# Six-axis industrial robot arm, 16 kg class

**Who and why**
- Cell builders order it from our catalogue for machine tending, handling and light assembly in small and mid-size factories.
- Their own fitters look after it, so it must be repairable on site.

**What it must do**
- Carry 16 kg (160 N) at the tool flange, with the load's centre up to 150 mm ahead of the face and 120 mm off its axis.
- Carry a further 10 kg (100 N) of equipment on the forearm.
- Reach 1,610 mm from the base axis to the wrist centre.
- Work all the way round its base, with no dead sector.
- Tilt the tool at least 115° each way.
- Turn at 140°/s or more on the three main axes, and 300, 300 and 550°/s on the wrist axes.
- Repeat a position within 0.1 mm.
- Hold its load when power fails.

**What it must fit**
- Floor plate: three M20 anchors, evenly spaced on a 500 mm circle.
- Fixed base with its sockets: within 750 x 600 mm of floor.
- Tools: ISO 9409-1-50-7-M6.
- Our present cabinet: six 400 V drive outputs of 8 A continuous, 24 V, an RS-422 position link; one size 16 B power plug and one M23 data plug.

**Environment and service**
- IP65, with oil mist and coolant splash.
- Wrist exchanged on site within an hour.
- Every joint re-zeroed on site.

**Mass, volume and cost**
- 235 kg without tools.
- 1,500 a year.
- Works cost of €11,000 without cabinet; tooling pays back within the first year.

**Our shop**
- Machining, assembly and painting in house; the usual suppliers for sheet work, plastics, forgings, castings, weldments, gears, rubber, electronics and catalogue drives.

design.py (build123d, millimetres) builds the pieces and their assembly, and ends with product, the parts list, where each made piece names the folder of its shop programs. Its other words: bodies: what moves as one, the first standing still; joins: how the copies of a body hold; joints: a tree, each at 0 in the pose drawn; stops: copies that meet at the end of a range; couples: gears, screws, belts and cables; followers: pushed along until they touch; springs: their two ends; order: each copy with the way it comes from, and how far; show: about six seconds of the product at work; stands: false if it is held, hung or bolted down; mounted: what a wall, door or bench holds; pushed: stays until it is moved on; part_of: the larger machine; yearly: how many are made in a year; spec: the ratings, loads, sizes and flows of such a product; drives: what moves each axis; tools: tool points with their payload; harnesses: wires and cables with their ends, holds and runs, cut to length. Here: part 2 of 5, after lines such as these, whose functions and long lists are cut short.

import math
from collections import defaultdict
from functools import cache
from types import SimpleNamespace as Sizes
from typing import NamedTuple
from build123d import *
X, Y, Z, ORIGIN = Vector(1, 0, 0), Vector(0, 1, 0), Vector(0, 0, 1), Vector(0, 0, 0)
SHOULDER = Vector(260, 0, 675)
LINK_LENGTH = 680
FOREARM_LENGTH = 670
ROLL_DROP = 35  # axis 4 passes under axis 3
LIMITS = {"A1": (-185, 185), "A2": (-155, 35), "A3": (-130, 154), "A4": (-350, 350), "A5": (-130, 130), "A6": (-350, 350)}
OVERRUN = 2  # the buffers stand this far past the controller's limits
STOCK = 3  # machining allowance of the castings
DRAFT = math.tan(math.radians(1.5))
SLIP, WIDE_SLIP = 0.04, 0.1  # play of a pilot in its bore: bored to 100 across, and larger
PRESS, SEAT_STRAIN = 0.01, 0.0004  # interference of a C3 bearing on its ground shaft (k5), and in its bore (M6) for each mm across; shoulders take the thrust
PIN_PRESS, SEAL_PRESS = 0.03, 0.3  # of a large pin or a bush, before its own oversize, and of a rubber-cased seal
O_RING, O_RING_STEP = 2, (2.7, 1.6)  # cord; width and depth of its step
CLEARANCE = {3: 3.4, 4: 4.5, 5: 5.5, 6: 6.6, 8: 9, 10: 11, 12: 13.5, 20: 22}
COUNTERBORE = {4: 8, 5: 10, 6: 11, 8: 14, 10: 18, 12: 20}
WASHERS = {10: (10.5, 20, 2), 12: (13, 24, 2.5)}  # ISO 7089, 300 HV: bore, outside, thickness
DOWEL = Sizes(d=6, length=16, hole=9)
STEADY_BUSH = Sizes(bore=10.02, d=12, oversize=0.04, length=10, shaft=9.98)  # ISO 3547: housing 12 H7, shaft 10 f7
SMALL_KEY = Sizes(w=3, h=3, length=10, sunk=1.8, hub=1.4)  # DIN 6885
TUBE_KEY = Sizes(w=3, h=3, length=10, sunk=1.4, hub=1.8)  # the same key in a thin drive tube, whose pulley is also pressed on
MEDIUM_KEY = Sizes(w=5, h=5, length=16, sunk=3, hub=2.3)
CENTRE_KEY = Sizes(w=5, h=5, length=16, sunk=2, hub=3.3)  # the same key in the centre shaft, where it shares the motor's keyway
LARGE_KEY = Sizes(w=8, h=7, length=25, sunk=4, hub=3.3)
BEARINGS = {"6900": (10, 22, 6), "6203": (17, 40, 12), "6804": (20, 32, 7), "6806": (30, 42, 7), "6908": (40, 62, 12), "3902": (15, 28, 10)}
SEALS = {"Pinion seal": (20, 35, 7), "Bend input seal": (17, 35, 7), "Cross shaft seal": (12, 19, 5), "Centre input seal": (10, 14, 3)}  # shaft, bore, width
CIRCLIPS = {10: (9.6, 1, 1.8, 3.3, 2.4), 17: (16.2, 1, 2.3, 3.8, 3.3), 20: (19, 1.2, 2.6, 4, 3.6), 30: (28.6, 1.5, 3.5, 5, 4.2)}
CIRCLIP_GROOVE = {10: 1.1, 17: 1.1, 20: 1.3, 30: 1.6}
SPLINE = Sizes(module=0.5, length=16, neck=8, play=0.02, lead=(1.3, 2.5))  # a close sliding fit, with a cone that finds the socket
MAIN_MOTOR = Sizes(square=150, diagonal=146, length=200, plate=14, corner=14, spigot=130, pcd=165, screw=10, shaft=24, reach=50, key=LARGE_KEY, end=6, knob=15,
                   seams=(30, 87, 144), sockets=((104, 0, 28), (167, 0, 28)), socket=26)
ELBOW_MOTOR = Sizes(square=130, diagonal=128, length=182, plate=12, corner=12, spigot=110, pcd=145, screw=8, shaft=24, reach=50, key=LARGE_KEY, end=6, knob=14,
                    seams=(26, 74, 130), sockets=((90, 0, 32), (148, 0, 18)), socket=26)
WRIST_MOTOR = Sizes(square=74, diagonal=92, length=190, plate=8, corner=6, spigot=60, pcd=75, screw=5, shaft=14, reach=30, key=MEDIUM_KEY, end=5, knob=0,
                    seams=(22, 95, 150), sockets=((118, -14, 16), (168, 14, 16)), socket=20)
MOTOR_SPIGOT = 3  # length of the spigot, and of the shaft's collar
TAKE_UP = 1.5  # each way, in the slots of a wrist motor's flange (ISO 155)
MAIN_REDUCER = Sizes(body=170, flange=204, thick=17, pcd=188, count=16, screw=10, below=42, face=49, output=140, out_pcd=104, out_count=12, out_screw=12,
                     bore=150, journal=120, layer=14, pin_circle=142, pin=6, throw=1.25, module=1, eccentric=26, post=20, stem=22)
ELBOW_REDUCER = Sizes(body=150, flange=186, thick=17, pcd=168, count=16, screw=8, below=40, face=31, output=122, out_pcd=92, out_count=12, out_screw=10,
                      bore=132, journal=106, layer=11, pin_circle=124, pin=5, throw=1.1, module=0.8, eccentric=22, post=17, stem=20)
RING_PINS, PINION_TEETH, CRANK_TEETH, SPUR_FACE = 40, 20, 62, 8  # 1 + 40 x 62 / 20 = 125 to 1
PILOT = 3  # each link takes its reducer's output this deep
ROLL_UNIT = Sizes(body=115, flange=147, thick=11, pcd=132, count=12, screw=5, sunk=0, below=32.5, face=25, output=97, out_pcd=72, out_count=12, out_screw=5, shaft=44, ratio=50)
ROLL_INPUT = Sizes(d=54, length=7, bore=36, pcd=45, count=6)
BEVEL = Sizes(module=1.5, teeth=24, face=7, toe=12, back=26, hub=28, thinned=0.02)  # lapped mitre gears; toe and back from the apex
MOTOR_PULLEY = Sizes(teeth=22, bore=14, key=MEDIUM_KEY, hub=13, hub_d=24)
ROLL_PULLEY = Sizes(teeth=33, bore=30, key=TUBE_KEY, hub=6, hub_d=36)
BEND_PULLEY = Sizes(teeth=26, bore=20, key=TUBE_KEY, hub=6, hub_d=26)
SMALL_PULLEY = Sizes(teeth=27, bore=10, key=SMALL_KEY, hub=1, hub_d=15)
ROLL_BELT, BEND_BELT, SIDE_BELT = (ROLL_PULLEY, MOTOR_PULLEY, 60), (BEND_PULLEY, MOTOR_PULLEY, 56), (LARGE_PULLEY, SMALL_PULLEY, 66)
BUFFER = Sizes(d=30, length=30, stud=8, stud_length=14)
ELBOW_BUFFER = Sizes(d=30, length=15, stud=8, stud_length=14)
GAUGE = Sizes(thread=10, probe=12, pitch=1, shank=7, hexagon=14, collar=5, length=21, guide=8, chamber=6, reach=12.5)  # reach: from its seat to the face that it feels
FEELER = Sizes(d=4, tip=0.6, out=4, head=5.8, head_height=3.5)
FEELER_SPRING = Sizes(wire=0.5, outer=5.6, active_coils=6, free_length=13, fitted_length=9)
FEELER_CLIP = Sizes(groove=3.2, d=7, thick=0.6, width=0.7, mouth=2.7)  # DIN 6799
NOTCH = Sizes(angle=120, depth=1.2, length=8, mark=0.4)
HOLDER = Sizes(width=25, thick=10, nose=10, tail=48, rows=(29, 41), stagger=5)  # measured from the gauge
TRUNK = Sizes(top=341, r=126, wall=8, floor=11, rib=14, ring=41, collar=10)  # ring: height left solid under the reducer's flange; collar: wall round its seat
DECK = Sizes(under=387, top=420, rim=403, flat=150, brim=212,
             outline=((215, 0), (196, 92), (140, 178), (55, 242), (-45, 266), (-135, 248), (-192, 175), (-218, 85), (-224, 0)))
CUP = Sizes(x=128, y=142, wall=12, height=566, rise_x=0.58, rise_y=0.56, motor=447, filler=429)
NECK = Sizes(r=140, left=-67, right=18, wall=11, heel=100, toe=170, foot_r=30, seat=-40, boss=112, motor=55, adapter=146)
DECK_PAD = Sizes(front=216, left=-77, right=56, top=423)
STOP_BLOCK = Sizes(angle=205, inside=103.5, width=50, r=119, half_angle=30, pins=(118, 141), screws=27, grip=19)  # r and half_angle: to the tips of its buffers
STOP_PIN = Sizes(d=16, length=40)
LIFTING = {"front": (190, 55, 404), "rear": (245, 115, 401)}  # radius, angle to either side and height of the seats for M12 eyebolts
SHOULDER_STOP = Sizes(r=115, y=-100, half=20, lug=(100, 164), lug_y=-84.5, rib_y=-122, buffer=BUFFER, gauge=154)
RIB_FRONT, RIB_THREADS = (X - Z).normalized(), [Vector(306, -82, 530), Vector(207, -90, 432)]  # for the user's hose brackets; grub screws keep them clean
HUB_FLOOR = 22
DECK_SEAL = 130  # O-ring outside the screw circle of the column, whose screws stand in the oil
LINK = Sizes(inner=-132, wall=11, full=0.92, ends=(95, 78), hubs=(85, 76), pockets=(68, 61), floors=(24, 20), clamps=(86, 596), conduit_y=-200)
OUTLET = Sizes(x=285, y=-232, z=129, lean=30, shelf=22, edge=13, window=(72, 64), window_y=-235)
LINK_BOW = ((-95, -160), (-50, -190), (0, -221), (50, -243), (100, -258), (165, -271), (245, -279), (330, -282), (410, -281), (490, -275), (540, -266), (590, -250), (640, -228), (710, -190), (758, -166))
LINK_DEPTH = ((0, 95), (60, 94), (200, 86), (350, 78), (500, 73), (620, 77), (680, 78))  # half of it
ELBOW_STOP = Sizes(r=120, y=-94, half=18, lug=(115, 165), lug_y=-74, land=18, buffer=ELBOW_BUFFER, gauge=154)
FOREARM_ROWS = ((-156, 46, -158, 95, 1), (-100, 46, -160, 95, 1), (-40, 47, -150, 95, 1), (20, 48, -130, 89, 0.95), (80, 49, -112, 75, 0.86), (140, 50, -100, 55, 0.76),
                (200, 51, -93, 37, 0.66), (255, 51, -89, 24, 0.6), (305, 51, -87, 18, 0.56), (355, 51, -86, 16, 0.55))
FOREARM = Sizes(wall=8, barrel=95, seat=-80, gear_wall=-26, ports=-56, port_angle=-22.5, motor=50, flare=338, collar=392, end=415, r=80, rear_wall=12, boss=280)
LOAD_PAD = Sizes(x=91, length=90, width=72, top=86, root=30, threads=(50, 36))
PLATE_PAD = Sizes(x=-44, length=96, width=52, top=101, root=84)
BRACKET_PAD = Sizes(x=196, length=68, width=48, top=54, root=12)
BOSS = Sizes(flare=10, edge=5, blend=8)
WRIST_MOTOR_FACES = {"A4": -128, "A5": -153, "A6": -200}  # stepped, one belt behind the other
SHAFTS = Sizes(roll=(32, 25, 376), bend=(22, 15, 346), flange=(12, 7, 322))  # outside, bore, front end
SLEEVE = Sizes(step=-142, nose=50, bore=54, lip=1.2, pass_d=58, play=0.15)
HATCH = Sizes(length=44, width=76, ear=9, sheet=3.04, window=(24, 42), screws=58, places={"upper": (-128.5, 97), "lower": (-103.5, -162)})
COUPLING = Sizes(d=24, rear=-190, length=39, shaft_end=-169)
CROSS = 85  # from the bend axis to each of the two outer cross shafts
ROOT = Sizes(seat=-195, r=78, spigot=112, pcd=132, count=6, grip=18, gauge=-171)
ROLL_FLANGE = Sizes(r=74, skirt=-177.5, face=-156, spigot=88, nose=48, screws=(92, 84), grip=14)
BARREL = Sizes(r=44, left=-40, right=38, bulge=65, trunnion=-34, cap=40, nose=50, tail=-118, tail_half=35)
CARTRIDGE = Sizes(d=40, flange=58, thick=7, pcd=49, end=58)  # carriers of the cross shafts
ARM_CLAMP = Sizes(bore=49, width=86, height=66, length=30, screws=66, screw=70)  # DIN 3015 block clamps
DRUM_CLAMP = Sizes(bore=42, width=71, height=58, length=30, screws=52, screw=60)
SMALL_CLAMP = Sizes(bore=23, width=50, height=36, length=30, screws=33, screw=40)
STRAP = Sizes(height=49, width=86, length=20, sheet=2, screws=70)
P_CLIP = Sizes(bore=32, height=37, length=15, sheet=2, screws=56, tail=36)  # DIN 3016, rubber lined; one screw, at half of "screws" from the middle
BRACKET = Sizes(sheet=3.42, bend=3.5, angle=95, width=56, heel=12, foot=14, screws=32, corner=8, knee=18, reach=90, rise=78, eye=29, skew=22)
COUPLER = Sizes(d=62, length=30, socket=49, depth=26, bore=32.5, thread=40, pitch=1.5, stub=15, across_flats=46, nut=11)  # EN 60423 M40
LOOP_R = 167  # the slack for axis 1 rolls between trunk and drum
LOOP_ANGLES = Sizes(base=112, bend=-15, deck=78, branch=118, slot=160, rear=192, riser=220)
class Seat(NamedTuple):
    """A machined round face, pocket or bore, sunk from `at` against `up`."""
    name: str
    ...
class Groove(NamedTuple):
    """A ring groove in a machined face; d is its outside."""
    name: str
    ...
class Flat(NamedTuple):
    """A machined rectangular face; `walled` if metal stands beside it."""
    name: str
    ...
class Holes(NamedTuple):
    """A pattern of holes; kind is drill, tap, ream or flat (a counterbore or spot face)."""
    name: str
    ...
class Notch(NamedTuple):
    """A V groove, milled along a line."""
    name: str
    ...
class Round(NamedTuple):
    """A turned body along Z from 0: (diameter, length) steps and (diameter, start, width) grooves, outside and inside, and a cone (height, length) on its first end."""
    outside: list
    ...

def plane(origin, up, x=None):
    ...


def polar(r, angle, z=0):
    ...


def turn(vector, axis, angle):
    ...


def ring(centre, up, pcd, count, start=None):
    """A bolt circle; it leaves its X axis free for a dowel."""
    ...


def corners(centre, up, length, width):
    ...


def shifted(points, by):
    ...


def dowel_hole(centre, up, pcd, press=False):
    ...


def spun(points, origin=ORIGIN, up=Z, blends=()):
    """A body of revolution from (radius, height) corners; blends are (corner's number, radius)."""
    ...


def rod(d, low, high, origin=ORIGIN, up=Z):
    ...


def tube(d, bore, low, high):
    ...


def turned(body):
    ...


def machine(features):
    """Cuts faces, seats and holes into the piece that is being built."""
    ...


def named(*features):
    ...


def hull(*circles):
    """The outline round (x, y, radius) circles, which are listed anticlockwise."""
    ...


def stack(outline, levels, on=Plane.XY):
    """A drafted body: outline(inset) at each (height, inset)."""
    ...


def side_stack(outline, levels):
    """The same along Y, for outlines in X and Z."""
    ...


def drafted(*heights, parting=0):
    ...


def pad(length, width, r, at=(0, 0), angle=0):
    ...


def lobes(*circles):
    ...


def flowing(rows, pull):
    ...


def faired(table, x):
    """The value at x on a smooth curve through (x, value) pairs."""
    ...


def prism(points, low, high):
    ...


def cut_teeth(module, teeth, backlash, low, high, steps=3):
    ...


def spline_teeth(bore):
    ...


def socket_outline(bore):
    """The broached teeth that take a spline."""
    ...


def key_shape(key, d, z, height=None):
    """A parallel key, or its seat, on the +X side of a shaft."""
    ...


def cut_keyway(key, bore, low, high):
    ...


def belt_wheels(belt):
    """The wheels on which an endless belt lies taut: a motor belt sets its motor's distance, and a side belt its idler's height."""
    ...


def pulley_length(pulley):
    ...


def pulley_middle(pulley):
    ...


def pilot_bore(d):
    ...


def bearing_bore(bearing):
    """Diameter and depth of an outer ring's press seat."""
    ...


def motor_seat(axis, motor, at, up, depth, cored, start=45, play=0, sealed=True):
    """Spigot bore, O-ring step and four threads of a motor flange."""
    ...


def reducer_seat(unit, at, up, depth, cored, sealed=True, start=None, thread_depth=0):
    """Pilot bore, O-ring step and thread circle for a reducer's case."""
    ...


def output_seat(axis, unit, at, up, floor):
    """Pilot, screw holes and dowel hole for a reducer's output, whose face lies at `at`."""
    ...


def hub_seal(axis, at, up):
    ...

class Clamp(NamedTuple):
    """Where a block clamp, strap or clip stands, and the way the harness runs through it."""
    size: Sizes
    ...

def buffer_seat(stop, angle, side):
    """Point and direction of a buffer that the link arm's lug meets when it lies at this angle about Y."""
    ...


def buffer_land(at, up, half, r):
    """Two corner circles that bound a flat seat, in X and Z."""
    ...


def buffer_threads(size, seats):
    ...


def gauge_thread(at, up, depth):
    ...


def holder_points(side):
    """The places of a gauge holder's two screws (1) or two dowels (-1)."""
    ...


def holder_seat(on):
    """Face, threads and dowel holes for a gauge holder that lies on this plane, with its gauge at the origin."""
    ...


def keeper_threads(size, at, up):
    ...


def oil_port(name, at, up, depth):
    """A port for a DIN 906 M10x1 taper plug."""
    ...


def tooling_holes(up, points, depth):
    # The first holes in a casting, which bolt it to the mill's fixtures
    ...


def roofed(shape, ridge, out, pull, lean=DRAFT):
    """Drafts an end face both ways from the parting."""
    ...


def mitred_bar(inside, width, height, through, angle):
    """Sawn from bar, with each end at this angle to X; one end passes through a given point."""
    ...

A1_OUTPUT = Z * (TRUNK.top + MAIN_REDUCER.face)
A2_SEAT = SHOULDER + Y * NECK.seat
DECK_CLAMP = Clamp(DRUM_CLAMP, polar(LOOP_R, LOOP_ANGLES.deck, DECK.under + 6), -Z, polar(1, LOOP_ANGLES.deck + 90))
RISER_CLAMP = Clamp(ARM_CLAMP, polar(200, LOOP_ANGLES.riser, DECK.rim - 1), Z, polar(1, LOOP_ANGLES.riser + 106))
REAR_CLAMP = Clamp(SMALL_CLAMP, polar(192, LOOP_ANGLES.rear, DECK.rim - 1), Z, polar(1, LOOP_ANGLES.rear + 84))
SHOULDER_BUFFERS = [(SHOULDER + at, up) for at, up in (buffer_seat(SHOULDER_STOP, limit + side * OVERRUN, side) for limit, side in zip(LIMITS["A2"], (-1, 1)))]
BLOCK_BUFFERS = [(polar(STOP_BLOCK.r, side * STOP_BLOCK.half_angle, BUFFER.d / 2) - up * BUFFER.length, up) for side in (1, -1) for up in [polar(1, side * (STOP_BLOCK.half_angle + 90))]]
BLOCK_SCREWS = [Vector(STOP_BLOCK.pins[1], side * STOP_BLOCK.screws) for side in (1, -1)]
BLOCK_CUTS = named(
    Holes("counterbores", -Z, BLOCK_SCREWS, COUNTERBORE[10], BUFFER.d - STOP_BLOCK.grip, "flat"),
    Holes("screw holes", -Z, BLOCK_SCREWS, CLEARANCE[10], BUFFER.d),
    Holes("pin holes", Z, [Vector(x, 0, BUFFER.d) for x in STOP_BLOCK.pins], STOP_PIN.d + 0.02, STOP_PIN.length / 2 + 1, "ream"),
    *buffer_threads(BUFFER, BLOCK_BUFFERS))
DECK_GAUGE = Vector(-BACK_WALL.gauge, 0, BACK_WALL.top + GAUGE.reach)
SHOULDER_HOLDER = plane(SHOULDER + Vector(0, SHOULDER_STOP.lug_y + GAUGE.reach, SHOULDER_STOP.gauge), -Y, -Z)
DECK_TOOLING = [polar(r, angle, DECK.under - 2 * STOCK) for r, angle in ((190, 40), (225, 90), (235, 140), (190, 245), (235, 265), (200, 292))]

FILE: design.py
COLUMN_CUTS = named(
    tooling_holes(-Z, DECK_TOOLING, DECK.top - DECK.under + 2 * STOCK),
    Flat("underside", -Z, Z * DECK.under, 470, 560, 7),
    *output_seat("A1", MAIN_REDUCER, A1_OUTPUT, -Z, HUB_FLOOR),
    Groove("A1 O-ring groove", -Z, A1_OUTPUT, DECK_SEAL + 2 * O_RING, *O_RING_STEP),
    Seat("pinion way", -Z, A1_OUTPUT, 44, HUB_FLOOR + STOCK + 1),
    Holes("stop pin holes", -Z, [polar(r, STOP_BLOCK.angle, DECK.under) for r in STOP_BLOCK.pins], STOP_PIN.d - PIN_PRESS, STOP_PIN.length / 2, "ream"),
    Holes("stop block threads", -Z, [turn(p, Z, STOP_BLOCK.angle) + Z * DECK.under for p in BLOCK_SCREWS], 10, 23.5, "tap"),
    Seat("motor cable way", -Z, polar(LOOP_R + 8, LOOP_ANGLES.branch, DECK.under), 48, 40),
    Seat("arm cable way", -Z, polar(LOOP_R + 4, LOOP_ANGLES.slot, DECK.under), 66, 46),
    Seat("deck clamp seat", -Z, DECK_CLAMP.at, DRUM_CLAMP.width + 9, 0, 0, 7),
    DECK_CLAMP.threads("deck clamp threads")._replace(depth=19),
    Flat("A1 motor face", Z, Z * CUP.motor, MAIN_MOTOR.square + 2, MAIN_MOTOR.square + 2, walled=True),
    *motor_seat("A1", MAIN_MOTOR, Z * CUP.motor, Z, CUP.motor - A1_OUTPUT.Z - HUB_FLOOR, 44),
    Holes("cup drain", Y, [Vector(0, CUP.y + 5, CUP.filler)], 16, 21),  # a key reaches the filler through it
    oil_port("A1 filler", Vector(0, MAIN_MOTOR.square / 2, CUP.filler), Y, 13),
    Seat("riser clamp seat", Z, RISER_CLAMP.at, ARM_CLAMP.width + 10, 0, 0, 19),
    RISER_CLAMP.threads("riser clamp threads")._replace(depth=19),
    Seat("rear clamp seat", Z, REAR_CLAMP.at, SMALL_CLAMP.width + 9, 0, 0, 17),
    REAR_CLAMP.threads("rear clamp threads")._replace(depth=22),
    Seat("gauge seat", Z, DECK_GAUGE, 26, 0, 0, 12),
    gauge_thread(DECK_GAUGE, Z, DECK_GAUGE.Z - DECK.under),
    *[Seat(f"{name} eyebolt seat {k}", Z, polar(r, side * angle, z), 32, 0, 0, 11) for name, (r, angle, z) in LIFTING.items() for k, side in ((1, 1), (2, -1))],
    *[Holes(f"{name} eyebolt threads", Z, [polar(r, side * angle, z) for side in (1, -1)], 12, z - DECK.under + 4, "tap") for name, (r, angle, z) in LIFTING.items()],
    *holder_seat(SHOULDER_HOLDER),
    Holes("accessory threads", RIB_FRONT, RIB_THREADS, 12, 20, "tap", 2),
    Seat("reducer recess", -Y, A2_SEAT, MAIN_REDUCER.flange + 4, 0, MAIN_REDUCER.body - 8, NECK.seat - NECK.left + 1),
    *reducer_seat(MAIN_REDUCER, A2_SEAT, -Y, MAIN_REDUCER.below + 1, MAIN_REDUCER.body - 8),
    Flat("A2 motor face", Y, SHOULDER + Y * NECK.motor, NECK.adapter + 10, NECK.adapter + 10),
    *motor_seat("A2", MAIN_MOTOR, SHOULDER + Y * NECK.motor, Y, 8, MAIN_MOTOR.spigot - 8),
    oil_port("A2 filler", SHOULDER + Vector(0, 36, NECK.adapter / 2 - 1), Z, 14),
    oil_port("A2 drain", SHOULDER + Vector(0, 36, 1 - NECK.adapter / 2), -Z, 14),
    *buffer_threads(BUFFER, SHOULDER_BUFFERS))
neck_outline = lobes((SHOULDER.X, SHOULDER.Z, NECK.r), (NECK.heel, DECK.top + 6, NECK.foot_r), (NECK.toe, DECK.top + 6, NECK.foot_r))


def cup_outline(inset):
    return Face(Wire([Edge.make_ellipse(CUP.x - inset, CUP.y - inset)]))


def buffer_block(stop, circles, *ends):
    return side_stack(lobes(*circles), [(y, (stop.y - y) * DRAFT) for y in ends])


def holder_pad(on, root):
    """The cast pad under a gauge holder that faces -Y."""
    middle = on.from_local_coords((sum(HOLDER.rows) / 2, 0))
    return side_stack(pad(HOLDER.width + 3, 28, 4, (middle.X, middle.Z)), [(root, (middle.Y - STOCK - root) * 2 * DRAFT), (middle.Y - STOCK, 0)])


def stop_bar():
    return mitred_bar(STOP_BLOCK.inside, STOP_BLOCK.width, BUFFER.d, BLOCK_BUFFERS[0][0], STOP_BLOCK.half_angle)


def make_stop_block():
    """Hangs under the deck and carries the two buffers of axis 1; its pins take the blow."""
    with BuildPart() as block:
        add(stop_bar())
        machine(BLOCK_CUTS.values())
    return block.part


@cache
def column_skin():
    (rear, rear_up), (front, front_up) = SHOULDER_BUFFERS
    with BuildPart() as skin:
        with BuildSketch(Plane.XY.offset(DECK.under - 12)):
            with BuildLine():
                Spline(*DECK.outline, tangents=((-DRAFT, 1), (-DRAFT, -1)))
                mirror(about=Plane.XZ)
            make_face()
        extrude(amount=50, dir=Z)
        add(spun([(0, 370), (290, 370), (290, DECK.rim - 0.5), (DECK.brim, DECK.rim + 1.3), (DECK.flat, DECK.top - 1), (0, DECK.top + 8)]), mode=Mode.INTERSECT)  # crowned deck
        add(roofed(skin.part, Z * (DECK.under - 5.9), -Z, Y, math.tan(math.radians(1.03))), mode=Mode.REPLACE)
        cup = stack(cup_outline, [(DECK.top - 10, -9), (DECK.top + 2, -3), (DECK.top + 12, 0), (SHOULDER.Z - 20, 1)])
        for fall in (-CUP.rise_y, 2 * DRAFT):
            cup = cup.split(Plane(Z * CUP.height, z_dir=(-CUP.rise_x, fall, 1)), Keep.BOTTOM)
        add(cup)
        add(side_stack(neck_outline, [(NECK.left, 6), (NECK.left + 1.5, 3), *drafted(NECK.left + 5, 0, NECK.right - 5), (NECK.right - 1.5, 2), (NECK.right, 5)]))
        add(side_stack(pad(NECK.adapter, NECK.adapter, 14, (SHOULDER.X, SHOULDER.Z)), [(NECK.right - 1, -6), (NECK.right + 4, -1), (NECK.motor + STOCK, 0)]))
        add(side_stack(pad(70, 24, 4, (DECK_PAD.front - 35, DECK_PAD.top - 11)), drafted(DECK_PAD.left, 0, DECK_PAD.right)))
        add(holder_pad(SHOULDER_HOLDER, NECK.left + 2))
        within = side_stack(neck_outline, [(NECK.left + 7, 3), (SHOULDER_STOP.rib_y - 1, 4.7)])
        for circles in ([*buffer_land(front, front_up, 14, 4), (195, 505, 30), (150, DECK.top - 8, 16), (164, DECK.top - 8, 16)],
                        [*buffer_land(rear, rear_up, 14, 4), *buffer_land(rear - rear_up * 44 + X * 10, -rear_up, 11, 4)]):
            add(buffer_block(SHOULDER_STOP, circles, NECK.left + 6, SHOULDER_STOP.rib_y) & within)
    return skin.part


@cache
def column_rooms():
    """The motor cup with the hollow of the neck, and the stepped way through the shoulder."""
    with BuildPart() as cup:
        add(side_stack(neck_outline, [(NECK.left + NECK.wall, NECK.wall + 1), (NECK.right - NECK.wall, NECK.wall)]))
        add([rod(2 * NECK.boss, -80, 80, SHOULDER, Y), stack(cup_outline, [(DECK.under, -1), (SHOULDER.Z + 10, 0)]), rod(600, DECK.under, DECK.top + 4)], mode=Mode.SUBTRACT)
        add(stack(cup_outline, [(DECK.top, CUP.wall + 1), (SHOULDER.Z - 5, CUP.wall)]))
        add([rod(50, CUP.x - 30, CUP.x + 15, Vector(0, (NECK.left + NECK.right) / 2, z), X) for z in (480, 550)])  # core windows
        add(stack(pad(MAIN_MOTOR.square, MAIN_MOTOR.square, 14), [(DECK.top, -1), (CUP.motor + STOCK, 0)]), mode=Mode.SUBTRACT)
        add(rod(MAIN_MOTOR.spigot - 8, A1_OUTPUT.Z + HUB_FLOOR + STOCK, CUP.motor + 10))
    recess, bore, spigot, floor = MAIN_REDUCER.flange / 2 - 1, MAIN_REDUCER.body / 2 - 4, MAIN_MOTOR.spigot / 2 - 4, NECK.seat + MAIN_REDUCER.below + 3
    way = spun([(0, NECK.left - 35), (recess - 3, NECK.left - 35), (recess, NECK.seat - STOCK), (bore, NECK.seat - STOCK), (bore, floor), (spigot, floor),
                (spigot, NECK.motor), (spigot - 2, NECK.motor + 35), (0, NECK.motor + 35)], SHOULDER, Y)
    return [cup.part, way]


def make_column():
    with BuildPart() as column:
        add(column_skin())
        add(column_rooms(), mode=Mode.SUBTRACT)
        machine(COLUMN_CUTS.values())
    return column.part


# ================================================================ link arm
A2_OUTPUT = Y * (NECK.seat - MAIN_REDUCER.face)
A3_OUTPUT = Vector(LINK_LENGTH, FOREARM.seat - ELBOW_REDUCER.face, 0)
LINK_HUBS = list(zip(("A2", "A3"), (MAIN_REDUCER, ELBOW_REDUCER), (A2_OUTPUT, A3_OUTPUT), LINK.hubs, LINK.pockets, LINK.floors))
# The lower pad takes the harness clamp; both bolt the casting to the mill's fixture
LINK_CLAMPS = [Clamp(ARM_CLAMP, Vector(x, LINK.conduit_y + ARM_CLAMP.height / 2, 0), -Y, X) for x in LINK.clamps]
OUTLET_UP = (X + Z * DRAFT).normalized()
OUTLET_CLAMP = Clamp(STRAP, Vector(OUTLET.x, OUTLET.y, OUTLET.z), OUTLET_UP, turn(OUTLET_UP.cross(Y), OUTLET_UP, -OUTLET.lean))
LINK_LUGS = (("A2", SHOULDER_STOP, 0, 1), ("A3", ELBOW_STOP, LINK_LENGTH, -1))
LINK_EARTH = A2_OUTPUT - Y * LINK.floors[0]
ELBOW_BOSS = A3_OUTPUT - Y * 10 - Z * (LINK.hubs[1] + 2)
LINK_CUTS = named(
    Holes("earth spot face", -Y, [LINK_EARTH], COUNTERBORE[12], 0, "flat", 3),
    Holes("earth thread", -Y, [LINK_EARTH], 6, 12, "tap"),
    OUTLET_CLAMP.threads("outlet clamp threads"),
    Holes("accessory thread", -Z, [ELBOW_BOSS], 8, 14, "tap"),
    *[Flat(f"{axis} hub face", Y, at + Y * PILOT, 2 * r + 6, 2 * r + 6, 8, True) for axis, _, at, r, _, _ in LINK_HUBS],
    *[cut for axis, unit, at, _, _, floor in LINK_HUBS for cut in (*output_seat(axis, unit, at, Y, floor), hub_seal(axis, at, Y))],
    *[Holes(f"{axis} spot faces", -Y, ring(at - Y * floor, Y, unit.out_pcd, unit.out_count), WASHERS[unit.out_screw][1] + 1, 0, "flat", 8) for axis, unit, at, _, _, floor in LINK_HUBS],
    Holes("clamp and tooling threads", -Y, [p for clamp in LINK_CLAMPS for p in clamp.threads("").points], 6, LINK.inner - LINK_CLAMPS[0].at.Y + 3, "tap"),
    *[Flat(f"{axis} lug face", Y, Vector(start + way * sum(stop.lug) / 2, stop.lug_y, 0), stop.lug[1] - stop.lug[0] + 8, 2 * stop.half + 8, STOCK + 1, True) for axis, stop, start, way in LINK_LUGS],
    *[Notch(f"{axis} notch", Y, Vector(start + way * stop.gauge, stop.lug_y, 0), X) for axis, stop, start, way in LINK_LUGS])


def link_row(x, wall=0):
    """The section at x: flat toward the joints, bowed outside, and round about each axis."""
    past, r = (-x, LINK.ends[0]) if x < 0 else (x - LINK_LENGTH, LINK.ends[1])
    half = (math.sqrt(r * r - past * past) if past > 0 else faired(LINK_DEPTH, x)) - wall
    return x, faired(LINK_BOW, x) + wall, LINK.inner - wall, -half, half, LINK.full


def outlet_shelf():
    """The sill of the outlet window, on which the conduit is strapped."""
    lugs = sorted(OUTLET_CLAMP.threads("").points, key=lambda p: p.Y)
    outline = lobes(*[(p.Y, 40, OUTLET.edge + 2) for p in lugs], *[(p.Y, p.Z, OUTLET.edge) for p in lugs[::-1]])
    shelf = stack(outline, [(OUTLET.x - 3 * OUTLET.shelf, 0), (OUTLET.x + 5, 0)], Plane.YZ)
    for face in (Plane(OUTLET_CLAMP.at, z_dir=OUTLET_UP), Plane(OUTLET_CLAMP.at - X * OUTLET.shelf, z_dir=turn(-X, Y, 6))):
        shelf = shelf.split(face, Keep.BOTTOM)
    return shelf


@cache
def link_skin():
    ends = [math.cos(math.radians(angle)) for angle in (8, 22, 38, 55, 72)]
    stations = [-LINK.ends[0] * c for c in ends] + [LINK_LENGTH * k / 17 for k in range(18)] + [LINK_LENGTH + LINK.ends[1] * c for c in ends[::-1]]
    with BuildPart() as skin:
        add(flowing([link_row(x) for x in stations], Z))
        for _, _, at, r, _, _ in LINK_HUBS:
            face = PILOT + STOCK
            add(spun([(0, LINK.inner - 18 - at.Y), (r, LINK.inner - 18 - at.Y), (r, face), (0, face + 4)], at, Y))
        add(spun([(0, -6), (10, -6), (9, 0), (0, 0)], ELBOW_BOSS, -Z))
        for _, stop, start, way in LINK_LUGS:
            lug = pad(stop.lug[1] - stop.lug[0], stop.lug_y + STOCK - LINK.inner + 9, 5, (start + way * sum(stop.lug) / 2, (stop.lug_y + STOCK + LINK.inner - 9) / 2))
            add(stack(lug, drafted(-stop.half, 0, stop.half)))
        add(spun([(0, -8), (11, -8), (7, 14), (0, 15)], Vector(LINK_LENGTH + LINK.ends[1], LINK.inner - 22, 0), X, [(2, 3)]))  # zero pointer of axis 3
        add(outlet_shelf())
    return skin.part


@cache
def link_rooms():
    """The cable way from end to end, open at a pocket over each screw circle."""
    with BuildPart() as room:
        add(flowing([link_row(30 + (LINK_LENGTH - 60) * k / 12, LINK.wall) for k in range(13)], Z))
        add(stack(pad(*OUTLET.window, 24, (OUTLET.x + 4 + OUTLET.window[0] / 2, OUTLET.window_y)), [(30, -1), (OUTLET.z, 1)]))
        for (_, _, at, _, r, floor), clamp in zip(LINK_HUBS, LINK_CLAMPS):
            add(spun([(0, floor + 2), (r, floor + 2), (r, at.Y + 290), (0, at.Y + 294)], at, -Y, [(1, 4)]))
            add(side_stack(pad(ARM_CLAMP.length + 40, ARM_CLAMP.width + 8, 10, (clamp.at.X + math.copysign(14, at.X - clamp.at.X), 0)), [(clamp.at.Y + 2, 0), (-286, 0)]))
            add(side_stack(pad(ARM_CLAMP.length, ARM_CLAMP.width, 5, (clamp.at.X, 0)), [(LINK.inner - 4, -2), (clamp.at.Y, 0)]), mode=Mode.SUBTRACT)
    return [room.part]


def make_link_arm():
    with BuildPart() as arm:
        add(link_skin())
        add(link_rooms(), mode=Mode.SUBTRACT)
        machine(LINK_CUTS.values())
    return arm.part


# ================================================================ forearm
def on_roll_axis(x):
    return Vector(x, 0, -ROLL_DROP)


WRIST_MOTORS = {"A4": on_roll_axis(WRIST_MOTOR_FACES["A4"]) - Z * belt_wheels(ROLL_BELT)[1][0].X,
                "A5": on_roll_axis(WRIST_MOTOR_FACES["A5"]) + Z * belt_wheels(BEND_BELT)[1][0].X,
                "A6": on_roll_axis(WRIST_MOTOR_FACES["A6"])}
BELT_PLANES = {axis: WRIST_MOTOR_FACES[axis] + MOTOR_SPIGOT + pulley_middle(MOTOR_PULLEY) for axis in ("A4", "A5")}
ROLL_PULLEY_X = BELT_PLANES["A4"] + pulley_middle(ROLL_PULLEY)
BEND_PULLEY_X = BELT_PLANES["A5"] + pulley_middle(BEND_PULLEY)
A3_SEAT = Y * FOREARM.seat
GEAR_FLOOR = FOREARM.seat + ELBOW_REDUCER.below + 4
ELBOW_SEAL = SEALS["Pinion seal"]
ELBOW_HOLDER = plane(Vector(0, ELBOW_STOP.lug_y + GAUGE.reach, -ELBOW_STOP.gauge), -Y, Z)
ELBOW_PORT = turn(Z, Y, FOREARM.port_angle)
HATCHES = {name: plane(Vector(x, 0, z), Z * math.copysign(1, z)) for name, (x, z) in HATCH.places.items()}
WRIST_SCREWS = ring(on_roll_axis(FOREARM.end), X, ROOT.pcd, ROOT.count)
LOAD_FACE = Vector(LOAD_PAD.x, 0, LOAD_PAD.top)
BRACKET_SEAT = plane(Vector(BRACKET_PAD.x, 0, BRACKET_PAD.top), Z, turn(X, Z, -BRACKET.skew))
SIDE_CLIP = Clamp(P_CLIP, Vector(122, FOREARM.motor, 74), Y, turn(-X, Y, -8))
MOTOR_CLIP = Clamp(P_CLIP, Vector(-100, FOREARM.motor, 72), Y, turn(-X, Y, -45))
CLIP_SEATS = [clip.threads("").points[0] for clip in (SIDE_CLIP, MOTOR_CLIP)]
FOREARM_CUTS = named(
    tooling_holes(Y, [Vector(x, 45, z) for x, z in ((ROLL_PULLEY_X + 6.5, -140), (LOAD_PAD.x, LOAD_PAD.top - 10), (BRACKET_PAD.x, BRACKET_PAD.top - 10))], 90),
    Flat("A3 motor face", Y, Vector(5, FOREARM.motor, 0), 272, 190),
    *motor_seat("A3", ELBOW_MOTOR, Y * FOREARM.motor, Y, 8, ELBOW_MOTOR.spigot - 8, start=0),
    Holes("clip threads", Y, CLIP_SEATS, 6, 12, "tap"),
    Seat("reducer face", -Y, A3_SEAT, 2 * FOREARM.barrel + 6, 0, ELBOW_REDUCER.body - 10, STOCK + 1),
    *reducer_seat(ELBOW_REDUCER, A3_SEAT, -Y, ELBOW_REDUCER.below + 1, ELBOW_REDUCER.body - 8),
    Seat("pinion way", -Y, Y * GEAR_FLOOR, 28, FOREARM.gear_wall - GEAR_FLOOR + 1),
    Seat("seal bore", -Y, Y * GEAR_FLOOR, ELBOW_SEAL[1], ELBOW_SEAL[2], 28, fit=True),
    Flat("wrist face", X, on_roll_axis(FOREARM.end), 2 * FOREARM.r + 6, 2 * FOREARM.r + 6, 8),
    Seat("wrist pilot", X, on_roll_axis(FOREARM.end), ROOT.spigot, 6, 84, fit=True),
    Holes("wrist screw holes", X, WRIST_SCREWS, CLEARANCE[8], ROOT.grip + 3),
    Holes("wrist counterbores", -X, shifted(WRIST_SCREWS, -X * ROOT.grip), COUNTERBORE[8], 0, "flat", 46),  # the wrist comes off as one unit
    dowel_hole(on_roll_axis(FOREARM.end), X, ROOT.pcd),
    Flat("A6 motor face", -X, WRIST_MOTORS["A6"], 90, 90),
    Flat("A5 motor face", -X, WRIST_MOTORS["A5"] + Z * 10, 98, 116, walled=True),
    Flat("A4 motor face", -X, WRIST_MOTORS["A4"] - Z * 10, 98, 116, walled=True),
    *motor_seat("A6", WRIST_MOTOR, WRIST_MOTORS["A6"], -X, SLEEVE.step - WRIST_MOTOR_FACES["A6"], 52, sealed=False),
    Seat("pulley way", -X, on_roll_axis(SLEEVE.step), SLEEVE.pass_d, 6, 52),
    Seat("bearing face", -X, on_roll_axis(ROLL_PULLEY_X), SLEEVE.pass_d - 0.5, 0, 30, STOCK),
    Seat("bearing way", -X, on_roll_axis(ROLL_PULLEY_X), 38, 14, 30),
    Seat("bearing bore", -X, on_roll_axis(ROLL_PULLEY_X), *bearing_bore(BEARINGS["6806"]), 38, fit=True),
    keeper_threads("6806", on_roll_axis(ROLL_PULLEY_X), -X),
    Seat("end screw relief", -X, Vector(ROLL_PULLEY_X, 0, WRIST_MOTORS["A4"].Z), 24, 3, 0, 2),
    # The outer motors have play in their bores: they are shifted to tension the belts
    *[cut for axis in ("A4", "A5") for cut in motor_seat(axis, WRIST_MOTOR, WRIST_MOTORS[axis], -X, FOREARM.rear_wall + 1, 52, play=2 * TAKE_UP + 0.2, sealed=False)],
    Flat("upper hatch face", Z, HATCHES["upper"].origin, HATCH.length + 10, HATCH.width + 10, STOCK + 1, True),
    Flat("lower hatch face", -X, HATCHES["lower"].origin + Vector(HATCH.length / 2 + 3, 0, -11), 22, HATCH.width + 24, HATCH.length + 6, True),
    *[Holes(f"{name} hatch threads", on.z_dir, ring(on.origin, on.z_dir, HATCH.screws, 2), 4, 10, "tap") for name, on in HATCHES.items()],
    *holder_seat(ELBOW_HOLDER),
    Flat("load pad", Z, LOAD_FACE, LOAD_PAD.length + 1, LOAD_PAD.width + 2, STOCK + 2, True),
    Holes("load pad threads", Z, corners(LOAD_FACE, Z, *LOAD_PAD.threads), 8, 12, "tap"),
    Flat("bracket pad", Z, BRACKET_SEAT.origin, BRACKET_PAD.length + 2, BRACKET_PAD.width + 2, STOCK + 2, True),
    Holes("bracket threads", Z, ring(BRACKET_SEAT.origin, Z, BRACKET.screws, 2, -BRACKET.skew), 6, 14.5, "tap"),
    oil_port("A3 filler", Y * FOREARM.ports + ELBOW_PORT * (FOREARM.barrel - 1), ELBOW_PORT, 16),
    oil_port("A3 drain", Y * FOREARM.ports - ELBOW_PORT * (FOREARM.barrel - 1), -ELBOW_PORT, 16))
ELBOW_BUFFERS = [buffer_seat(ELBOW_STOP, 180 - limit + side * OVERRUN, side) for limit, side in zip(LIMITS["A3"], (1, -1))]
FOREARM_CUTS |= named(*buffer_threads(ELBOW_BUFFER, ELBOW_BUFFERS))
hatch_window = lobes(*[(0, side * (HATCH.window[1] - HATCH.window[0]) / 2, HATCH.window[0] / 2) for side in (-1, 1)])
hatch_oval = lobes(*[circle for side in (1, -1) for circle in ((0, 0, HATCH.length / 2), (0, side * HATCH.screws / 2, HATCH.ear))])


def cast_boss(outline, on, depth):
    """A boss with sloping sides and a rounded edge; its top lies on the plane, and is drafted both ways from the parting."""
    with BuildPart() as boss:
        add(stack(outline, [(-depth, -depth * math.tan(math.radians(BOSS.flare))), (0, 0)]))
        fillet(boss.edges().group_by(Axis.Z)[-1], BOSS.edge)
    return roofed(boss.part.solid().moved(on.location), on.origin - on.z_dir * 0.1, on.z_dir, Y)


def back_boss(size, stock):
    ends = [(side * (size.length - size.width) / 2, 0, size.width / 2) for side in (-1, 1)]
    return cast_boss(lobes(*ends), plane(Vector(size.x, 0, size.top + stock), Z), size.top + stock - size.root)


def stop_rib():
    """A round-nosed rib that follows the barrel, with a buffer's seat at each end."""
    r, y, land = ELBOW_STOP.r, ELBOW_STOP.y, ELBOW_STOP.land
    web = FOREARM.seat + 2
    with BuildPart() as rib:
        with BuildSketch() as section:
            Polygon((FOREARM.barrel - 8, 0), (FOREARM.barrel - 8, web), (r - land - 1, web), (r - land, y - land), (r + land, y - land), (r + land + 3, 0), align=None)
            fillet(section.vertices().group_by(Axis.Y)[0], land - 1)
        revolve(section.face().rotate(Axis.Y, -60), Axis.Y, 90)
        for at, up in ELBOW_BUFFERS:
            split(bisect_by=Plane(at, z_dir=up), keep=Keep.BOTTOM)
        fillet([e for e in rib.edges() for at, up in ELBOW_BUFFERS if abs((e.center() - at).dot(up)) < 0.01 and math.hypot(e.center().X, e.center().Z) > r - land - 2 and e.center().Y < -1], 2.5)
    return rib.part


@cache
def forearm_skin():
    tube_r, end = FOREARM_ROWS[-1][1], FOREARM.end + STOCK
    with BuildPart() as skin:
        add(roofed(flowing([(x, -half, half, low, high, full) for x, half, low, high, full in FOREARM_ROWS], Y), X * (FOREARM_ROWS[0][0] + 0.2), -X, Y))
        for size, stock in ((LOAD_PAD, STOCK), (PLATE_PAD, 0), (BRACKET_PAD, STOCK)):  # for the supplementary load, the rating plate and the conduit bracket
            add(back_boss(size, stock))
            fillet(skin.edges(Select.NEW), BOSS.blend)
        add(side_stack(pad(100, 120, 4, (WRIST_MOTOR_FACES["A4"] - STOCK - 51, WRIST_MOTORS["A4"].Z - 20)), [(-60, -60 * DRAFT), (0, 0), (60, -60 * DRAFT)]), mode=Mode.SUBTRACT)
        add(side_stack(pad(70, 78, 4, (WRIST_MOTOR_FACES["A6"] - STOCK + 34, -ROLL_DROP)), drafted(-38, 0, 38)))  # boss of the middle motor
        flare = spun([(0, FOREARM.flare - 4), (tube_r - 3, FOREARM.flare - 4), (FOREARM.r, FOREARM.collar), (FOREARM.r, end + 2), (0, end + 2)], on_roll_axis(0), X, [(2, 30)])
        add(roofed(flare, X * (end + 1.5), X, Y))
        add(spun([(0, -26), (FOREARM.barrel - 15, -26), (FOREARM.barrel + 1.5, 0), (FOREARM.barrel - 0.5, STOCK - FOREARM.seat), (0, STOCK - FOREARM.seat)], up=-Y))  # elbow barrel
        add(side_stack(pad(ELBOW_MOTOR.square, ELBOW_MOTOR.square, 12, angle=45), [(5, -1.5), (FOREARM.motor + STOCK, 0)]))
        add([spun([(0, 0), (14, 0), (11, FOREARM.motor + STOCK), (0, FOREARM.motor + STOCK)], p - Y * FOREARM.motor, Y, [(2, 2)]) for p in CLIP_SEATS])
        add(stop_rib())
        add(holder_pad(ELBOW_HOLDER, 0))
        add(spun([(0, 40), (11, 40), (10, 57), (0, 58)], on_roll_axis(FOREARM.boss), blends=[(2, 2)]))  # boss on the tube
        add([cast_boss(lambda inset: hatch_oval(inset - 0.5), on.offset(STOCK), 18) for on in HATCHES.values()])
    return skin.part

@cache
def forearm_rooms():
    """The shaft tunnel and belt chamber with their openings, and the elbow's gear chamber."""
    wall, inner = FOREARM.wall, FOREARM_ROWS[-1][1] - FOREARM.wall
    with BuildPart() as room:
        add(flowing([(x, wall - half, half - wall, low + wall, high - wall, full) for x, half, low, high, full in FOREARM_ROWS], Y))
        add([Solid.make_box(40, 120, 300, Plane((WRIST_MOTOR_FACES["A5"] + FOREARM.rear_wall - 40, -60, -180))),
             Solid.make_box(60, 120, 120, Plane((WRIST_MOTOR_FACES["A4"] + FOREARM.rear_wall - 60, -60, WRIST_MOTORS["A4"].Z - 72))),
             Solid.make_box(13, 120, 300, Plane((ROLL_PULLEY_X + 1, -60, -180))), rod(SLEEVE.pass_d - 1, -2, 2, on_roll_axis(ROLL_PULLEY_X), X),  # bearing wall and its boss
             rod(WRIST_MOTOR.spigot + 12, -8, 4, on_roll_axis(SLEEVE.step), X),
             Solid.make_box(LOAD_PAD.length, 120, 40, Plane((LOAD_PAD.x - LOAD_PAD.length / 2, -60, LOAD_PAD.top - 22))),
             rod(2 * FOREARM.barrel - 16, -60, FOREARM.gear_wall, up=Y), rod(ELBOW_MOTOR.pcd + 22, FOREARM.motor - 25, 60, up=Y),
             rod(28, -22, 0, CLIP_SEATS[1], Y)], mode=Mode.SUBTRACT)
        add(spun([(0, FOREARM.flare), (inner - 1, FOREARM.flare), (inner - 1, FOREARM.end + 60), (0, FOREARM.end + 62)], on_roll_axis(0), X))
        add([spun([(0, -FOREARM.rear_wall - 50 * (axis == "A6") - 2), (26, -FOREARM.rear_wall - 50 * (axis == "A6") - 2), (26, 35), (0, 36)], at, -X) for axis, at in WRIST_MOTORS.items()])
        add(rod(30, -5, 20, on_roll_axis(ROLL_PULLEY_X), X))
        add([roofed(stack(hatch_window, [(-26, 0), (32, 0)], on), on.origin + on.z_dir * 30, on.z_dir, Y) for on in HATCHES.values()])
        add(spun([(0, 10), (ELBOW_MOTOR.spigot / 2 - 4, 10), (ELBOW_MOTOR.spigot / 2 - 4, FOREARM.motor), (ELBOW_MOTOR.spigot / 2 - 6, FOREARM.motor + 35), (0, FOREARM.motor + 35)], up=Y))
    r = ELBOW_REDUCER.body / 2 - 4
    with BuildPart() as gears:
        add(spun([(0, -GEAR_FLOOR), (r, -GEAR_FLOOR), (r, -FOREARM.seat), (r - 2, 40 - FOREARM.seat), (0, 40 - FOREARM.seat)], up=-Y))
        add(side_stack(pad(14, ELBOW_REDUCER.body + 12, 2, angle=-FOREARM.port_angle), [(FOREARM.ports - 7, 0), (GEAR_FLOOR, 0)]))  # oil ways from the ports past the reducer's case
    return [room.part, gears.part]


def make_forearm():
    with BuildPart() as arm:
        add(forearm_skin())
        add(forearm_rooms(), mode=Mode.SUBTRACT)
        machine(FOREARM_CUTS.values())
    return arm.part


def hatch_outline():
    with BuildSketch() as outline:
        add(hatch_oval(0))
        with GridLocations(0, HATCH.screws, 1, 2):
            Circle(CLEARANCE[4] / 2, mode=Mode.SUBTRACT)
    return outline.face()


def make_belt_hatch():
    """Closes the window through which a motor belt is laid on its pulley, and later plucked."""
    with BuildPart() as hatch:
        extrude(hatch_outline(), HATCH.sheet, dir=Z)
    return hatch.part


def make_hatch_gasket():
    return gasket(hatch_outline(), hatch_window(0), [])


BRACKET_BEND = Axis((0, BRACKET.foot, BRACKET.sheet + BRACKET.bend), X)
BRACKET_LEAF = plane(BRACKET_BEND.position - turn(Z, X, BRACKET.angle) * BRACKET.bend, turn(Z, X, BRACKET.angle))


def bracket_foot():
    with BuildSketch() as foot:
        with Locations((0, -BRACKET.heel)):
            Rectangle(BRACKET.width, BRACKET.heel + BRACKET.foot, align=(Align.CENTER, Align.MIN))
        fillet(foot.vertices().group_by(Axis.Y)[0], BRACKET.corner)
        with GridLocations(BRACKET.screws, 0, 2, 1):
            Circle(CLEARANCE[6] / 2, mode=Mode.SUBTRACT)
    return foot.face()


def bracket_arm():
    """The upright leaf, from the end of the bend; it leans forward to the eye that takes the coupler."""
    eye = (BRACKET.reach, BRACKET.rise)
    with BuildSketch() as arm:
        Rectangle(BRACKET.width, BRACKET.knee, align=(Align.CENTER, Align.MIN))
        add(hull(*[(side * (BRACKET.width / 2 - BRACKET.corner), BRACKET.knee, BRACKET.corner) for side in (-1, 1)], (*eye, BRACKET.eye)))
        fillet(arm.vertices().sort_by_distance((BRACKET.width / 2, BRACKET.knee, 0))[0], BRACKET.corner)
        with Locations(eye):
            Circle(COUPLER.thread / 2 + 0.25, mode=Mode.SUBTRACT)
    return arm.face()


def make_conduit_bracket():
    """Holds the elbow's conduit clear of the forearm."""
    with BuildPart() as bracket:
        extrude(bracket_foot(), BRACKET.sheet, dir=Z)
        revolve(bracket.faces().sort_by(Axis.Y)[-1], BRACKET_BEND, BRACKET.angle)
        extrude(BRACKET_LEAF * bracket_arm(), BRACKET.sheet, dir=-BRACKET_LEAF.z_dir)
    return bracket.part


# ================================================================ pinions and shafts
PINION_HUB = Sizes(d=40, length=36, sleeve=34, keyway=29, relief=31, relief_width=3)  # the keyway runs out into a groove
PINION_BACKLASH = 0.08


def spur_plane(unit):
    """Where the crank gears begin, above the reducer's seat."""
    return 4 * unit.layer + 1 - unit.below


def pinion_sizes(unit, motor_face):
    """An input pinion from the motor shaft's collar; motor_face is measured from the reducer's seat."""
    face = SPUR_FACE + 4
    length = abs(spur_plane(unit) + SPUR_FACE / 2 - motor_face) - MOTOR_SPIGOT + face / 2
    socket, tip, neck = MAIN_MOTOR.reach - MOTOR_SPIGOT + 1, unit.module * (PINION_TEETH + 2), 12
    stem = [(unit.stem, length - socket - 4)] if tip == unit.stem else [(unit.stem, length - socket - 4 - face - neck / 2), (tip, face + neck / 2)]
    hub = PINION_HUB
    return Round([(hub.d, hub.length), (hub.sleeve, socket + 4 - hub.length), *stem], [(MAIN_MOTOR.shaft + 0.02, socket), (CLEARANCE[MAIN_MOTOR.end], length - socket)],
                 [(unit.module * (PINION_TEETH - 3), length - face - neck, neck)], [(hub.relief, hub.keyway, hub.relief_width)])


PINIONS = {"A1": pinion_sizes(MAIN_REDUCER, CUP.motor - TRUNK.top), "A2": pinion_sizes(MAIN_REDUCER, NECK.seat - NECK.motor), "A3": pinion_sizes(ELBOW_REDUCER, FOREARM.seat - FOREARM.motor)}


def pinion(axis, unit):
    with BuildPart() as gear:
        add(turned(PINIONS[axis]))
        cut_keyway(LARGE_KEY, MAIN_MOTOR.shaft, 0, PINION_HUB.keyway)
        cut_teeth(unit.module, PINION_TEETH, PINION_BACKLASH, PINIONS[axis].length - SPUR_FACE - 5, PINIONS[axis].length + 1)
    return gear.part


def make_column_pinion():
    return pinion("A1", MAIN_REDUCER)


def make_shoulder_pinion():
    return pinion("A2", MAIN_REDUCER)


def make_elbow_pinion():
    return pinion("A3", ELBOW_REDUCER)


def circlip_groove(d, face, way):
    """The groove whose clip bears on `face` from that side."""
    return CIRCLIPS[d][0], face - CIRCLIP_GROOVE[d] * (way < 0), CIRCLIP_GROOVE[d]


SHAFT_TAIL = 3.5  # beyond the face that a circlip holds
ROLL_SEAT = pulley_length(ROLL_PULLEY) + BEARINGS["6806"][2] + SHAFT_TAIL
BEND_SEAT = pulley_length(BEND_PULLEY) + BEARINGS["6804"][2] + SHAFT_TAIL
SHAFT_STARTS = {"A4": ROLL_PULLEY_X + BEARINGS["6806"][2] - ROLL_SEAT, "A5": BEND_PULLEY_X - BEND_SEAT, "A6": COUPLING.shaft_end}
SHAFT_KEYS = {"A4": SHAFT_TAIL + 11, "A5": BEND_SEAT - 11, "A6": 10}


def drive_tube(sizes, start, seat_d, seat):
    d, bore, end = sizes
    return Round([(seat_d + PRESS, seat), (d, end - start - seat)], [(bore, end - start)], [circlip_groove(seat_d, SHAFT_TAIL, -1)])


ROLL_SHAFT = drive_tube(SHAFTS.roll, SHAFT_STARTS["A4"], ROLL_PULLEY.bore, ROLL_SEAT)
BEND_SHAFT = drive_tube(SHAFTS.bend, SHAFT_STARTS["A5"], BEND_PULLEY.bore, BEND_SEAT)
CENTRE_LENGTH = SHAFTS.flange[2] - COUPLING.shaft_end
CENTRE_SHAFT = Round([(SHAFTS.flange[0], CENTRE_LENGTH)])
CENTRE_SOCKET = Holes("spline pilot hole", Z, [Z * CENTRE_LENGTH], SHAFTS.flange[1], SPLINE.length + 5)


def splined_socket(body, bore, key, d, key_z, holes=()):
    with BuildPart() as shaft:
        add(turned(body))
        machine(holes)
        add([key_shape(key, d, key_z), prism(socket_outline(bore), body.length - SPLINE.length - 1, body.length + 1)], mode=Mode.SUBTRACT)
    return shaft.part


def make_roll_shaft():
    return splined_socket(ROLL_SHAFT, SHAFTS.roll[1], TUBE_KEY, ROLL_PULLEY.bore, SHAFT_KEYS["A4"])


def make_bend_shaft():
    return splined_socket(BEND_SHAFT, SHAFTS.bend[1], TUBE_KEY, BEND_PULLEY.bore, SHAFT_KEYS["A5"])


def make_centre_shaft():
    return splined_socket(CENTRE_SHAFT, SHAFTS.flange[1], CENTRE_KEY, SHAFTS.flange[0], SHAFT_KEYS["A6"], [CENTRE_SOCKET])


COUPLING_STEP = COUPLING.shaft_end - COUPLING.rear
MOTOR_COUPLING = Round([(COUPLING.d, COUPLING.length)], [(WRIST_MOTOR.shaft + 0.02, COUPLING_STEP), (SHAFTS.flange[0] + 0.02, COUPLING.length - COUPLING_STEP)])
COUPLING_SCREWS = Holes("set screw threads", -X, [Vector(-COUPLING.d / 2, 0, z) for z in (COUPLING.length - 9,)], 5, 8.5, "tap", 1)


def make_motor_coupling():
    with BuildPart() as coupling:
        add(turned(MOTOR_COUPLING))
        cut_keyway(MEDIUM_KEY, WRIST_MOTOR.shaft, 0, COUPLING.length)
        machine([COUPLING_SCREWS])
    return coupling.part


SLEEVE_START = WRIST_MOTOR_FACES["A6"] + MOTOR_SPIGOT + SLEEVE.play
SLEEVE_FLOOR = SHAFT_STARTS["A5"] + SHAFT_TAIL - SLEEVE_START
SLEEVE_LENGTH = SLEEVE_FLOOR + BEARINGS["6804"][2] + SLEEVE.lip
BEARING_SLEEVE = Round([(WRIST_MOTOR.spigot, SLEEVE.step - SLEEVE_START), (SLEEVE.nose, SLEEVE_LENGTH - SLEEVE.step + SLEEVE_START)],
                       [(SLEEVE.bore, SLEEVE_FLOOR), bearing_bore(BEARINGS["6804"]), (29.5, SLEEVE.lip)])
SLEEVE_CUTS = named(keeper_threads("6804", Z * SLEEVE_FLOOR, -Z))


def make_bearing_sleeve():
    """Carries the rear bearing of the bend shaft; the middle motor's spigot holds it in."""
    return drilled(BEARING_SLEEVE, SLEEVE_CUTS)


def spline_end(bore):
    """Tip diameter and run-out groove of a spline that begins at z = 0."""
    return bore + 4 * SPLINE.module, (bore - 0.4, SPLINE.length, SPLINE.neck)


def splined(body, bore, keys=(), holes=()):
    with BuildPart() as shaft:
        add(turned(body))
        cut_teeth(SPLINE.module, spline_teeth(bore), SPLINE.play, -1, SPLINE.length + 1, steps=2)
        for d, z in keys:
            add(key_shape(SMALL_KEY, d, z), mode=Mode.SUBTRACT)
        machine(holes)
    return shaft.part


def end_thread(z, up):
    return Holes("end thread", up, [Z * z], 4, 9, "tap")


STUB_STARTS = {axis: sizes[2] - SPLINE.length - FOREARM_LENGTH for axis, sizes in (("A4", SHAFTS.roll), ("A5", SHAFTS.bend), ("A6", SHAFTS.flange))}
BEVEL_LENGTH = BEVEL.back - BEVEL.toe
SMALL_BEARING, BEVEL_BEARING = BEARINGS["6900"], BEARINGS["6203"]
HUB_LENGTH = ROOT.seat - ROLL_UNIT.below - ROLL_INPUT.length - STUB_STARTS["A4"]
ROLL_HUB = Round([(spline_end(SHAFTS.roll[1])[0], HUB_LENGTH - 6), (ROLL_INPUT.d, 6), (ROLL_INPUT.bore - SLIP, 3)], [(19, HUB_LENGTH + 3)], [spline_end(SHAFTS.roll[1])[1]], cone=SPLINE.lead)
ROLL_HUB_HOLES = Holes("screw holes", Z, ring(Z * HUB_LENGTH, Z, ROLL_INPUT.pcd, ROLL_INPUT.count), CLEARANCE[4], 7)
ROLL_OUTPUT = ROOT.seat + ROLL_UNIT.face
BEND_INPUT_LENGTH = 2.5 - CROSS - BEVEL.toe - STUB_STARTS["A5"]
INNER_SEAL, CROSS_SEAL = SEALS["Centre input seal"], SEALS["Cross shaft seal"]
BEND_INPUT = Round([(17 + PRESS, BEND_INPUT_LENGTH)], [(STEADY_BUSH.d, STEADY_BUSH.length), (11, BEND_INPUT_LENGTH - STEADY_BUSH.length - INNER_SEAL[2]), INNER_SEAL[1:]],
                   [spline_end(SHAFTS.bend[1])[1], circlip_groove(17, ROLL_OUTPUT - STUB_STARTS["A5"], -1), circlip_groove(17, BEND_INPUT_LENGTH - 2.5, 1)], cone=SPLINE.lead)
BEND_INPUT_KEYS = [(17, BEND_INPUT_LENGTH - 2.5 - BEVEL_LENGTH / 2)]
CENTRE_INPUT_LENGTH = -BEVEL.toe - 0.5 - STUB_STARTS["A6"]
CENTRE_CLIP = -BEVEL.back - 2 * SMALL_BEARING[2] - STUB_STARTS["A6"]
CENTRE_INPUT = Round([(spline_end(SHAFTS.flange[1])[0], SPLINE.length + SPLINE.neck), (STEADY_BUSH.shaft, CENTRE_CLIP - SPLINE.length - SPLINE.neck), (10 + PRESS, CENTRE_INPUT_LENGTH - CENTRE_CLIP)],
                     (), [spline_end(SHAFTS.flange[1])[1], circlip_groove(10, CENTRE_CLIP, -1)], cone=SPLINE.lead)
CENTRE_INPUT_KEYS = [(10, CENTRE_INPUT_LENGTH - BEVEL_LENGTH / 2)]
PULLEY_Y = BARREL.right + 2
CROSS_START = BEVEL.toe + 0.5
GEAR_SEAT = (10 + PRESS, BEVEL.back + SMALL_BEARING[2] - CROSS_START)
BEND_STUB = Round([GEAR_SEAT, (CROSS_SEAL[0], PULLEY_Y - BEVEL.back - SMALL_BEARING[2]), (10 + PRESS, pulley_length(SMALL_PULLEY) + SMALL_BEARING[2])])
BEND_STUB_KEYS = [(10, BEVEL_LENGTH / 2), (10, PULLEY_Y + pulley_middle(SMALL_PULLEY) - CROSS_START)]
CROSS_SHAFT = Round([GEAR_SEAT, (CROSS_SEAL[0], CARTRIDGE.end - BEVEL.back - 2 * SMALL_BEARING[2]), (10 + PRESS, SMALL_BEARING[2] + pulley_length(SMALL_PULLEY) - 0.5)])
CROSS_KEYS = [(10, BEVEL_LENGTH / 2), (10, CROSS_SHAFT.length - pulley_middle(SMALL_PULLEY))]
CROSS_THREADS = [end_thread(0, -Z), end_thread(CROSS_SHAFT.length, Z)]


def make_roll_hub():
    return splined(ROLL_HUB, SHAFTS.roll[1], holes=[ROLL_HUB_HOLES])


def make_bend_input_shaft():
    return splined(BEND_INPUT, SHAFTS.bend[1], BEND_INPUT_KEYS)


def make_centre_input_shaft():
    return splined(CENTRE_INPUT, SHAFTS.flange[1], CENTRE_INPUT_KEYS, [end_thread(CENTRE_INPUT_LENGTH, Z)])


def keyed(body, keys, holes=()):
    with BuildPart() as shaft:
        add(turned(body))
        add([key_shape(SMALL_KEY, d, z) for d, z in keys], mode=Mode.SUBTRACT)
        machine(holes)
    return shaft.part


def make_bend_stub_shaft():
    return keyed(BEND_STUB, BEND_STUB_KEYS, CROSS_THREADS[:1])


def make_cross_shaft():
    return keyed(CROSS_SHAFT, CROSS_KEYS, CROSS_THREADS)


# ================================================================ zero gauges
# A dial gauge, screwed on in place of the cap, pushes the pin onto the next link; the axis is at its mark where the pin lies deepest in the notch
GAUGE_BODY = Round([(GAUGE.thread, GAUGE.shank), (GAUGE.hexagon + 2, GAUGE.collar), (GAUGE.probe, GAUGE.length - GAUGE.shank - GAUGE.collar)], (),
                   [(GAUGE.thread - 1.6, GAUGE.shank - 2, 2), (GAUGE.probe - 1.6, GAUGE.shank + GAUGE.collar, 2)])
GAUGE_CUTS = named(Holes("spring chamber", Z, [Z * GAUGE.length], GAUGE.chamber, GAUGE.length - GAUGE.guide, "flat"), Holes("pin guide", -Z, [ORIGIN], FEELER.d, GAUGE.guide + 1, "ream"))
FEELER_STEM, FEELER_POINT = FEELER.d - 0.03, (FEELER.d - 0.03 - FEELER.tip) / 2
GAUGE_PIN = Round([(FEELER_STEM, FEELER.out + GAUGE.guide + FEELER_SPRING.fitted_length), (FEELER.head, FEELER.head_height)], (),
                  [(FEELER_CLIP.groove, FEELER.out - FEELER_CLIP.thick, FEELER_CLIP.width)], cone=(FEELER_POINT, FEELER_POINT))
GAUGE_STROKE = GAUGE.reach - GAUGE.shank - FEELER.out + NOTCH.depth - FEELER.tip / 2 / math.tan(math.radians(NOTCH.angle / 2))
HOLDER_CUTS = named(
    gauge_thread(Z * HOLDER.thick, Z, HOLDER.thick),
    Holes("counterbores", Z, shifted(holder_points(1), Z * HOLDER.thick), COUNTERBORE[5], 5.2, "flat"),
    Holes("screw holes", Z, shifted(holder_points(1), Z * HOLDER.thick), CLEARANCE[5], HOLDER.thick + 0.5),
    Holes("dowel holes", Z, shifted(holder_points(-1), Z * HOLDER.thick), DOWEL.d + 0.02, HOLDER.thick + 0.5, "ream"))


def make_gauge_cartridge():
    with BuildPart() as cartridge:
        with BuildSketch():
            RegularPolygon(GAUGE.hexagon / 2, 6, major_radius=False)
        extrude(amount=GAUGE.length)
        add(turned(GAUGE_BODY), mode=Mode.INTERSECT)
        machine(GAUGE_CUTS.values())
    return cartridge.part


def make_gauge_pin():
    return turned(GAUGE_PIN)


def make_gauge_spring():
    return tube(FEELER_SPRING.outer, FEELER_SPRING.outer - 2 * FEELER_SPRING.wire, 0, FEELER_SPRING.fitted_length)


def make_gauge_holder():
    """Holds a gauge out over the next link."""
    with BuildPart() as holder:
        with Locations((-HOLDER.nose, 0, 0)):
            Box(HOLDER.nose + HOLDER.tail, HOLDER.width, HOLDER.thick, align=(Align.MIN, Align.CENTER, Align.MIN))
        machine(HOLDER_CUTS.values())
    return holder.part


# ================================================================ wrist
ROOT_PILOT = 5
ROOT_START = FOREARM.end - FOREARM_LENGTH - ROOT_PILOT
ROOT_SEAT = ROOT.seat - ROOT_START
WRIST_ROOT = Round([(ROOT.spigot - WIDE_SLIP - SLIP, ROOT_PILOT), (2 * ROOT.r, ROOT_SEAT - ROOT_PILOT + ROLL_UNIT.thick)],
                   [(100, ROOT_SEAT - ROLL_UNIT.below - 1.5), (pilot_bore(ROLL_UNIT.body), ROLL_UNIT.below + 1.5), (ROLL_UNIT.flange + 1, ROLL_UNIT.thick)])
ROLL_HOLDER = plane(Vector(HOLDER.thick - GAUGE.reach - ROLL_FLANGE.r, 0, ROOT.gauge - ROOT_START), -X, -Z)
ROOT_CUTS = named(
    Holes("reducer threads", Z, ring(Z * ROOT_SEAT, Z, ROLL_UNIT.pcd, ROLL_UNIT.count), ROLL_UNIT.screw, 11, "tap"),
    Holes("forearm threads", -Z, ring(Z * ROOT_PILOT, Z, ROOT.pcd, ROOT.count), 8, 19, "tap"),
    dowel_hole(Z * ROOT_PILOT, -Z, ROOT.pcd, press=True),
    *holder_seat(ROLL_HOLDER))


def drilled(body, cuts):
    with BuildPart() as piece:
        add(turned(body))
        machine(cuts.values())
    return piece.part


def make_wrist_root():
    return drilled(WRIST_ROOT, ROOT_CUTS)


ROLL_SKIRT, ROLL_FACE = ROLL_OUTPUT - ROLL_FLANGE.skirt, ROLL_FLANGE.face - ROLL_FLANGE.skirt
ROLL_NOSE = -CROSS - BEVEL.back - ROLL_FLANGE.skirt
ROLL_FLANGE_BODY = Round([(2 * ROLL_FLANGE.r, ROLL_FACE), (ROLL_FLANGE.spigot - SLIP, 4), (ROLL_FLANGE.nose, ROLL_NOSE - ROLL_FACE - 4)],
                         [(ROLL_UNIT.body + 1, ROLL_SKIRT - 2), (ROLL_UNIT.output + SLIP, 2), bearing_bore(BEVEL_BEARING), (SEALS["Bend input seal"][1], ROLL_NOSE - ROLL_SKIRT - 2 * BEVEL_BEARING[2]), bearing_bore(BEVEL_BEARING)])
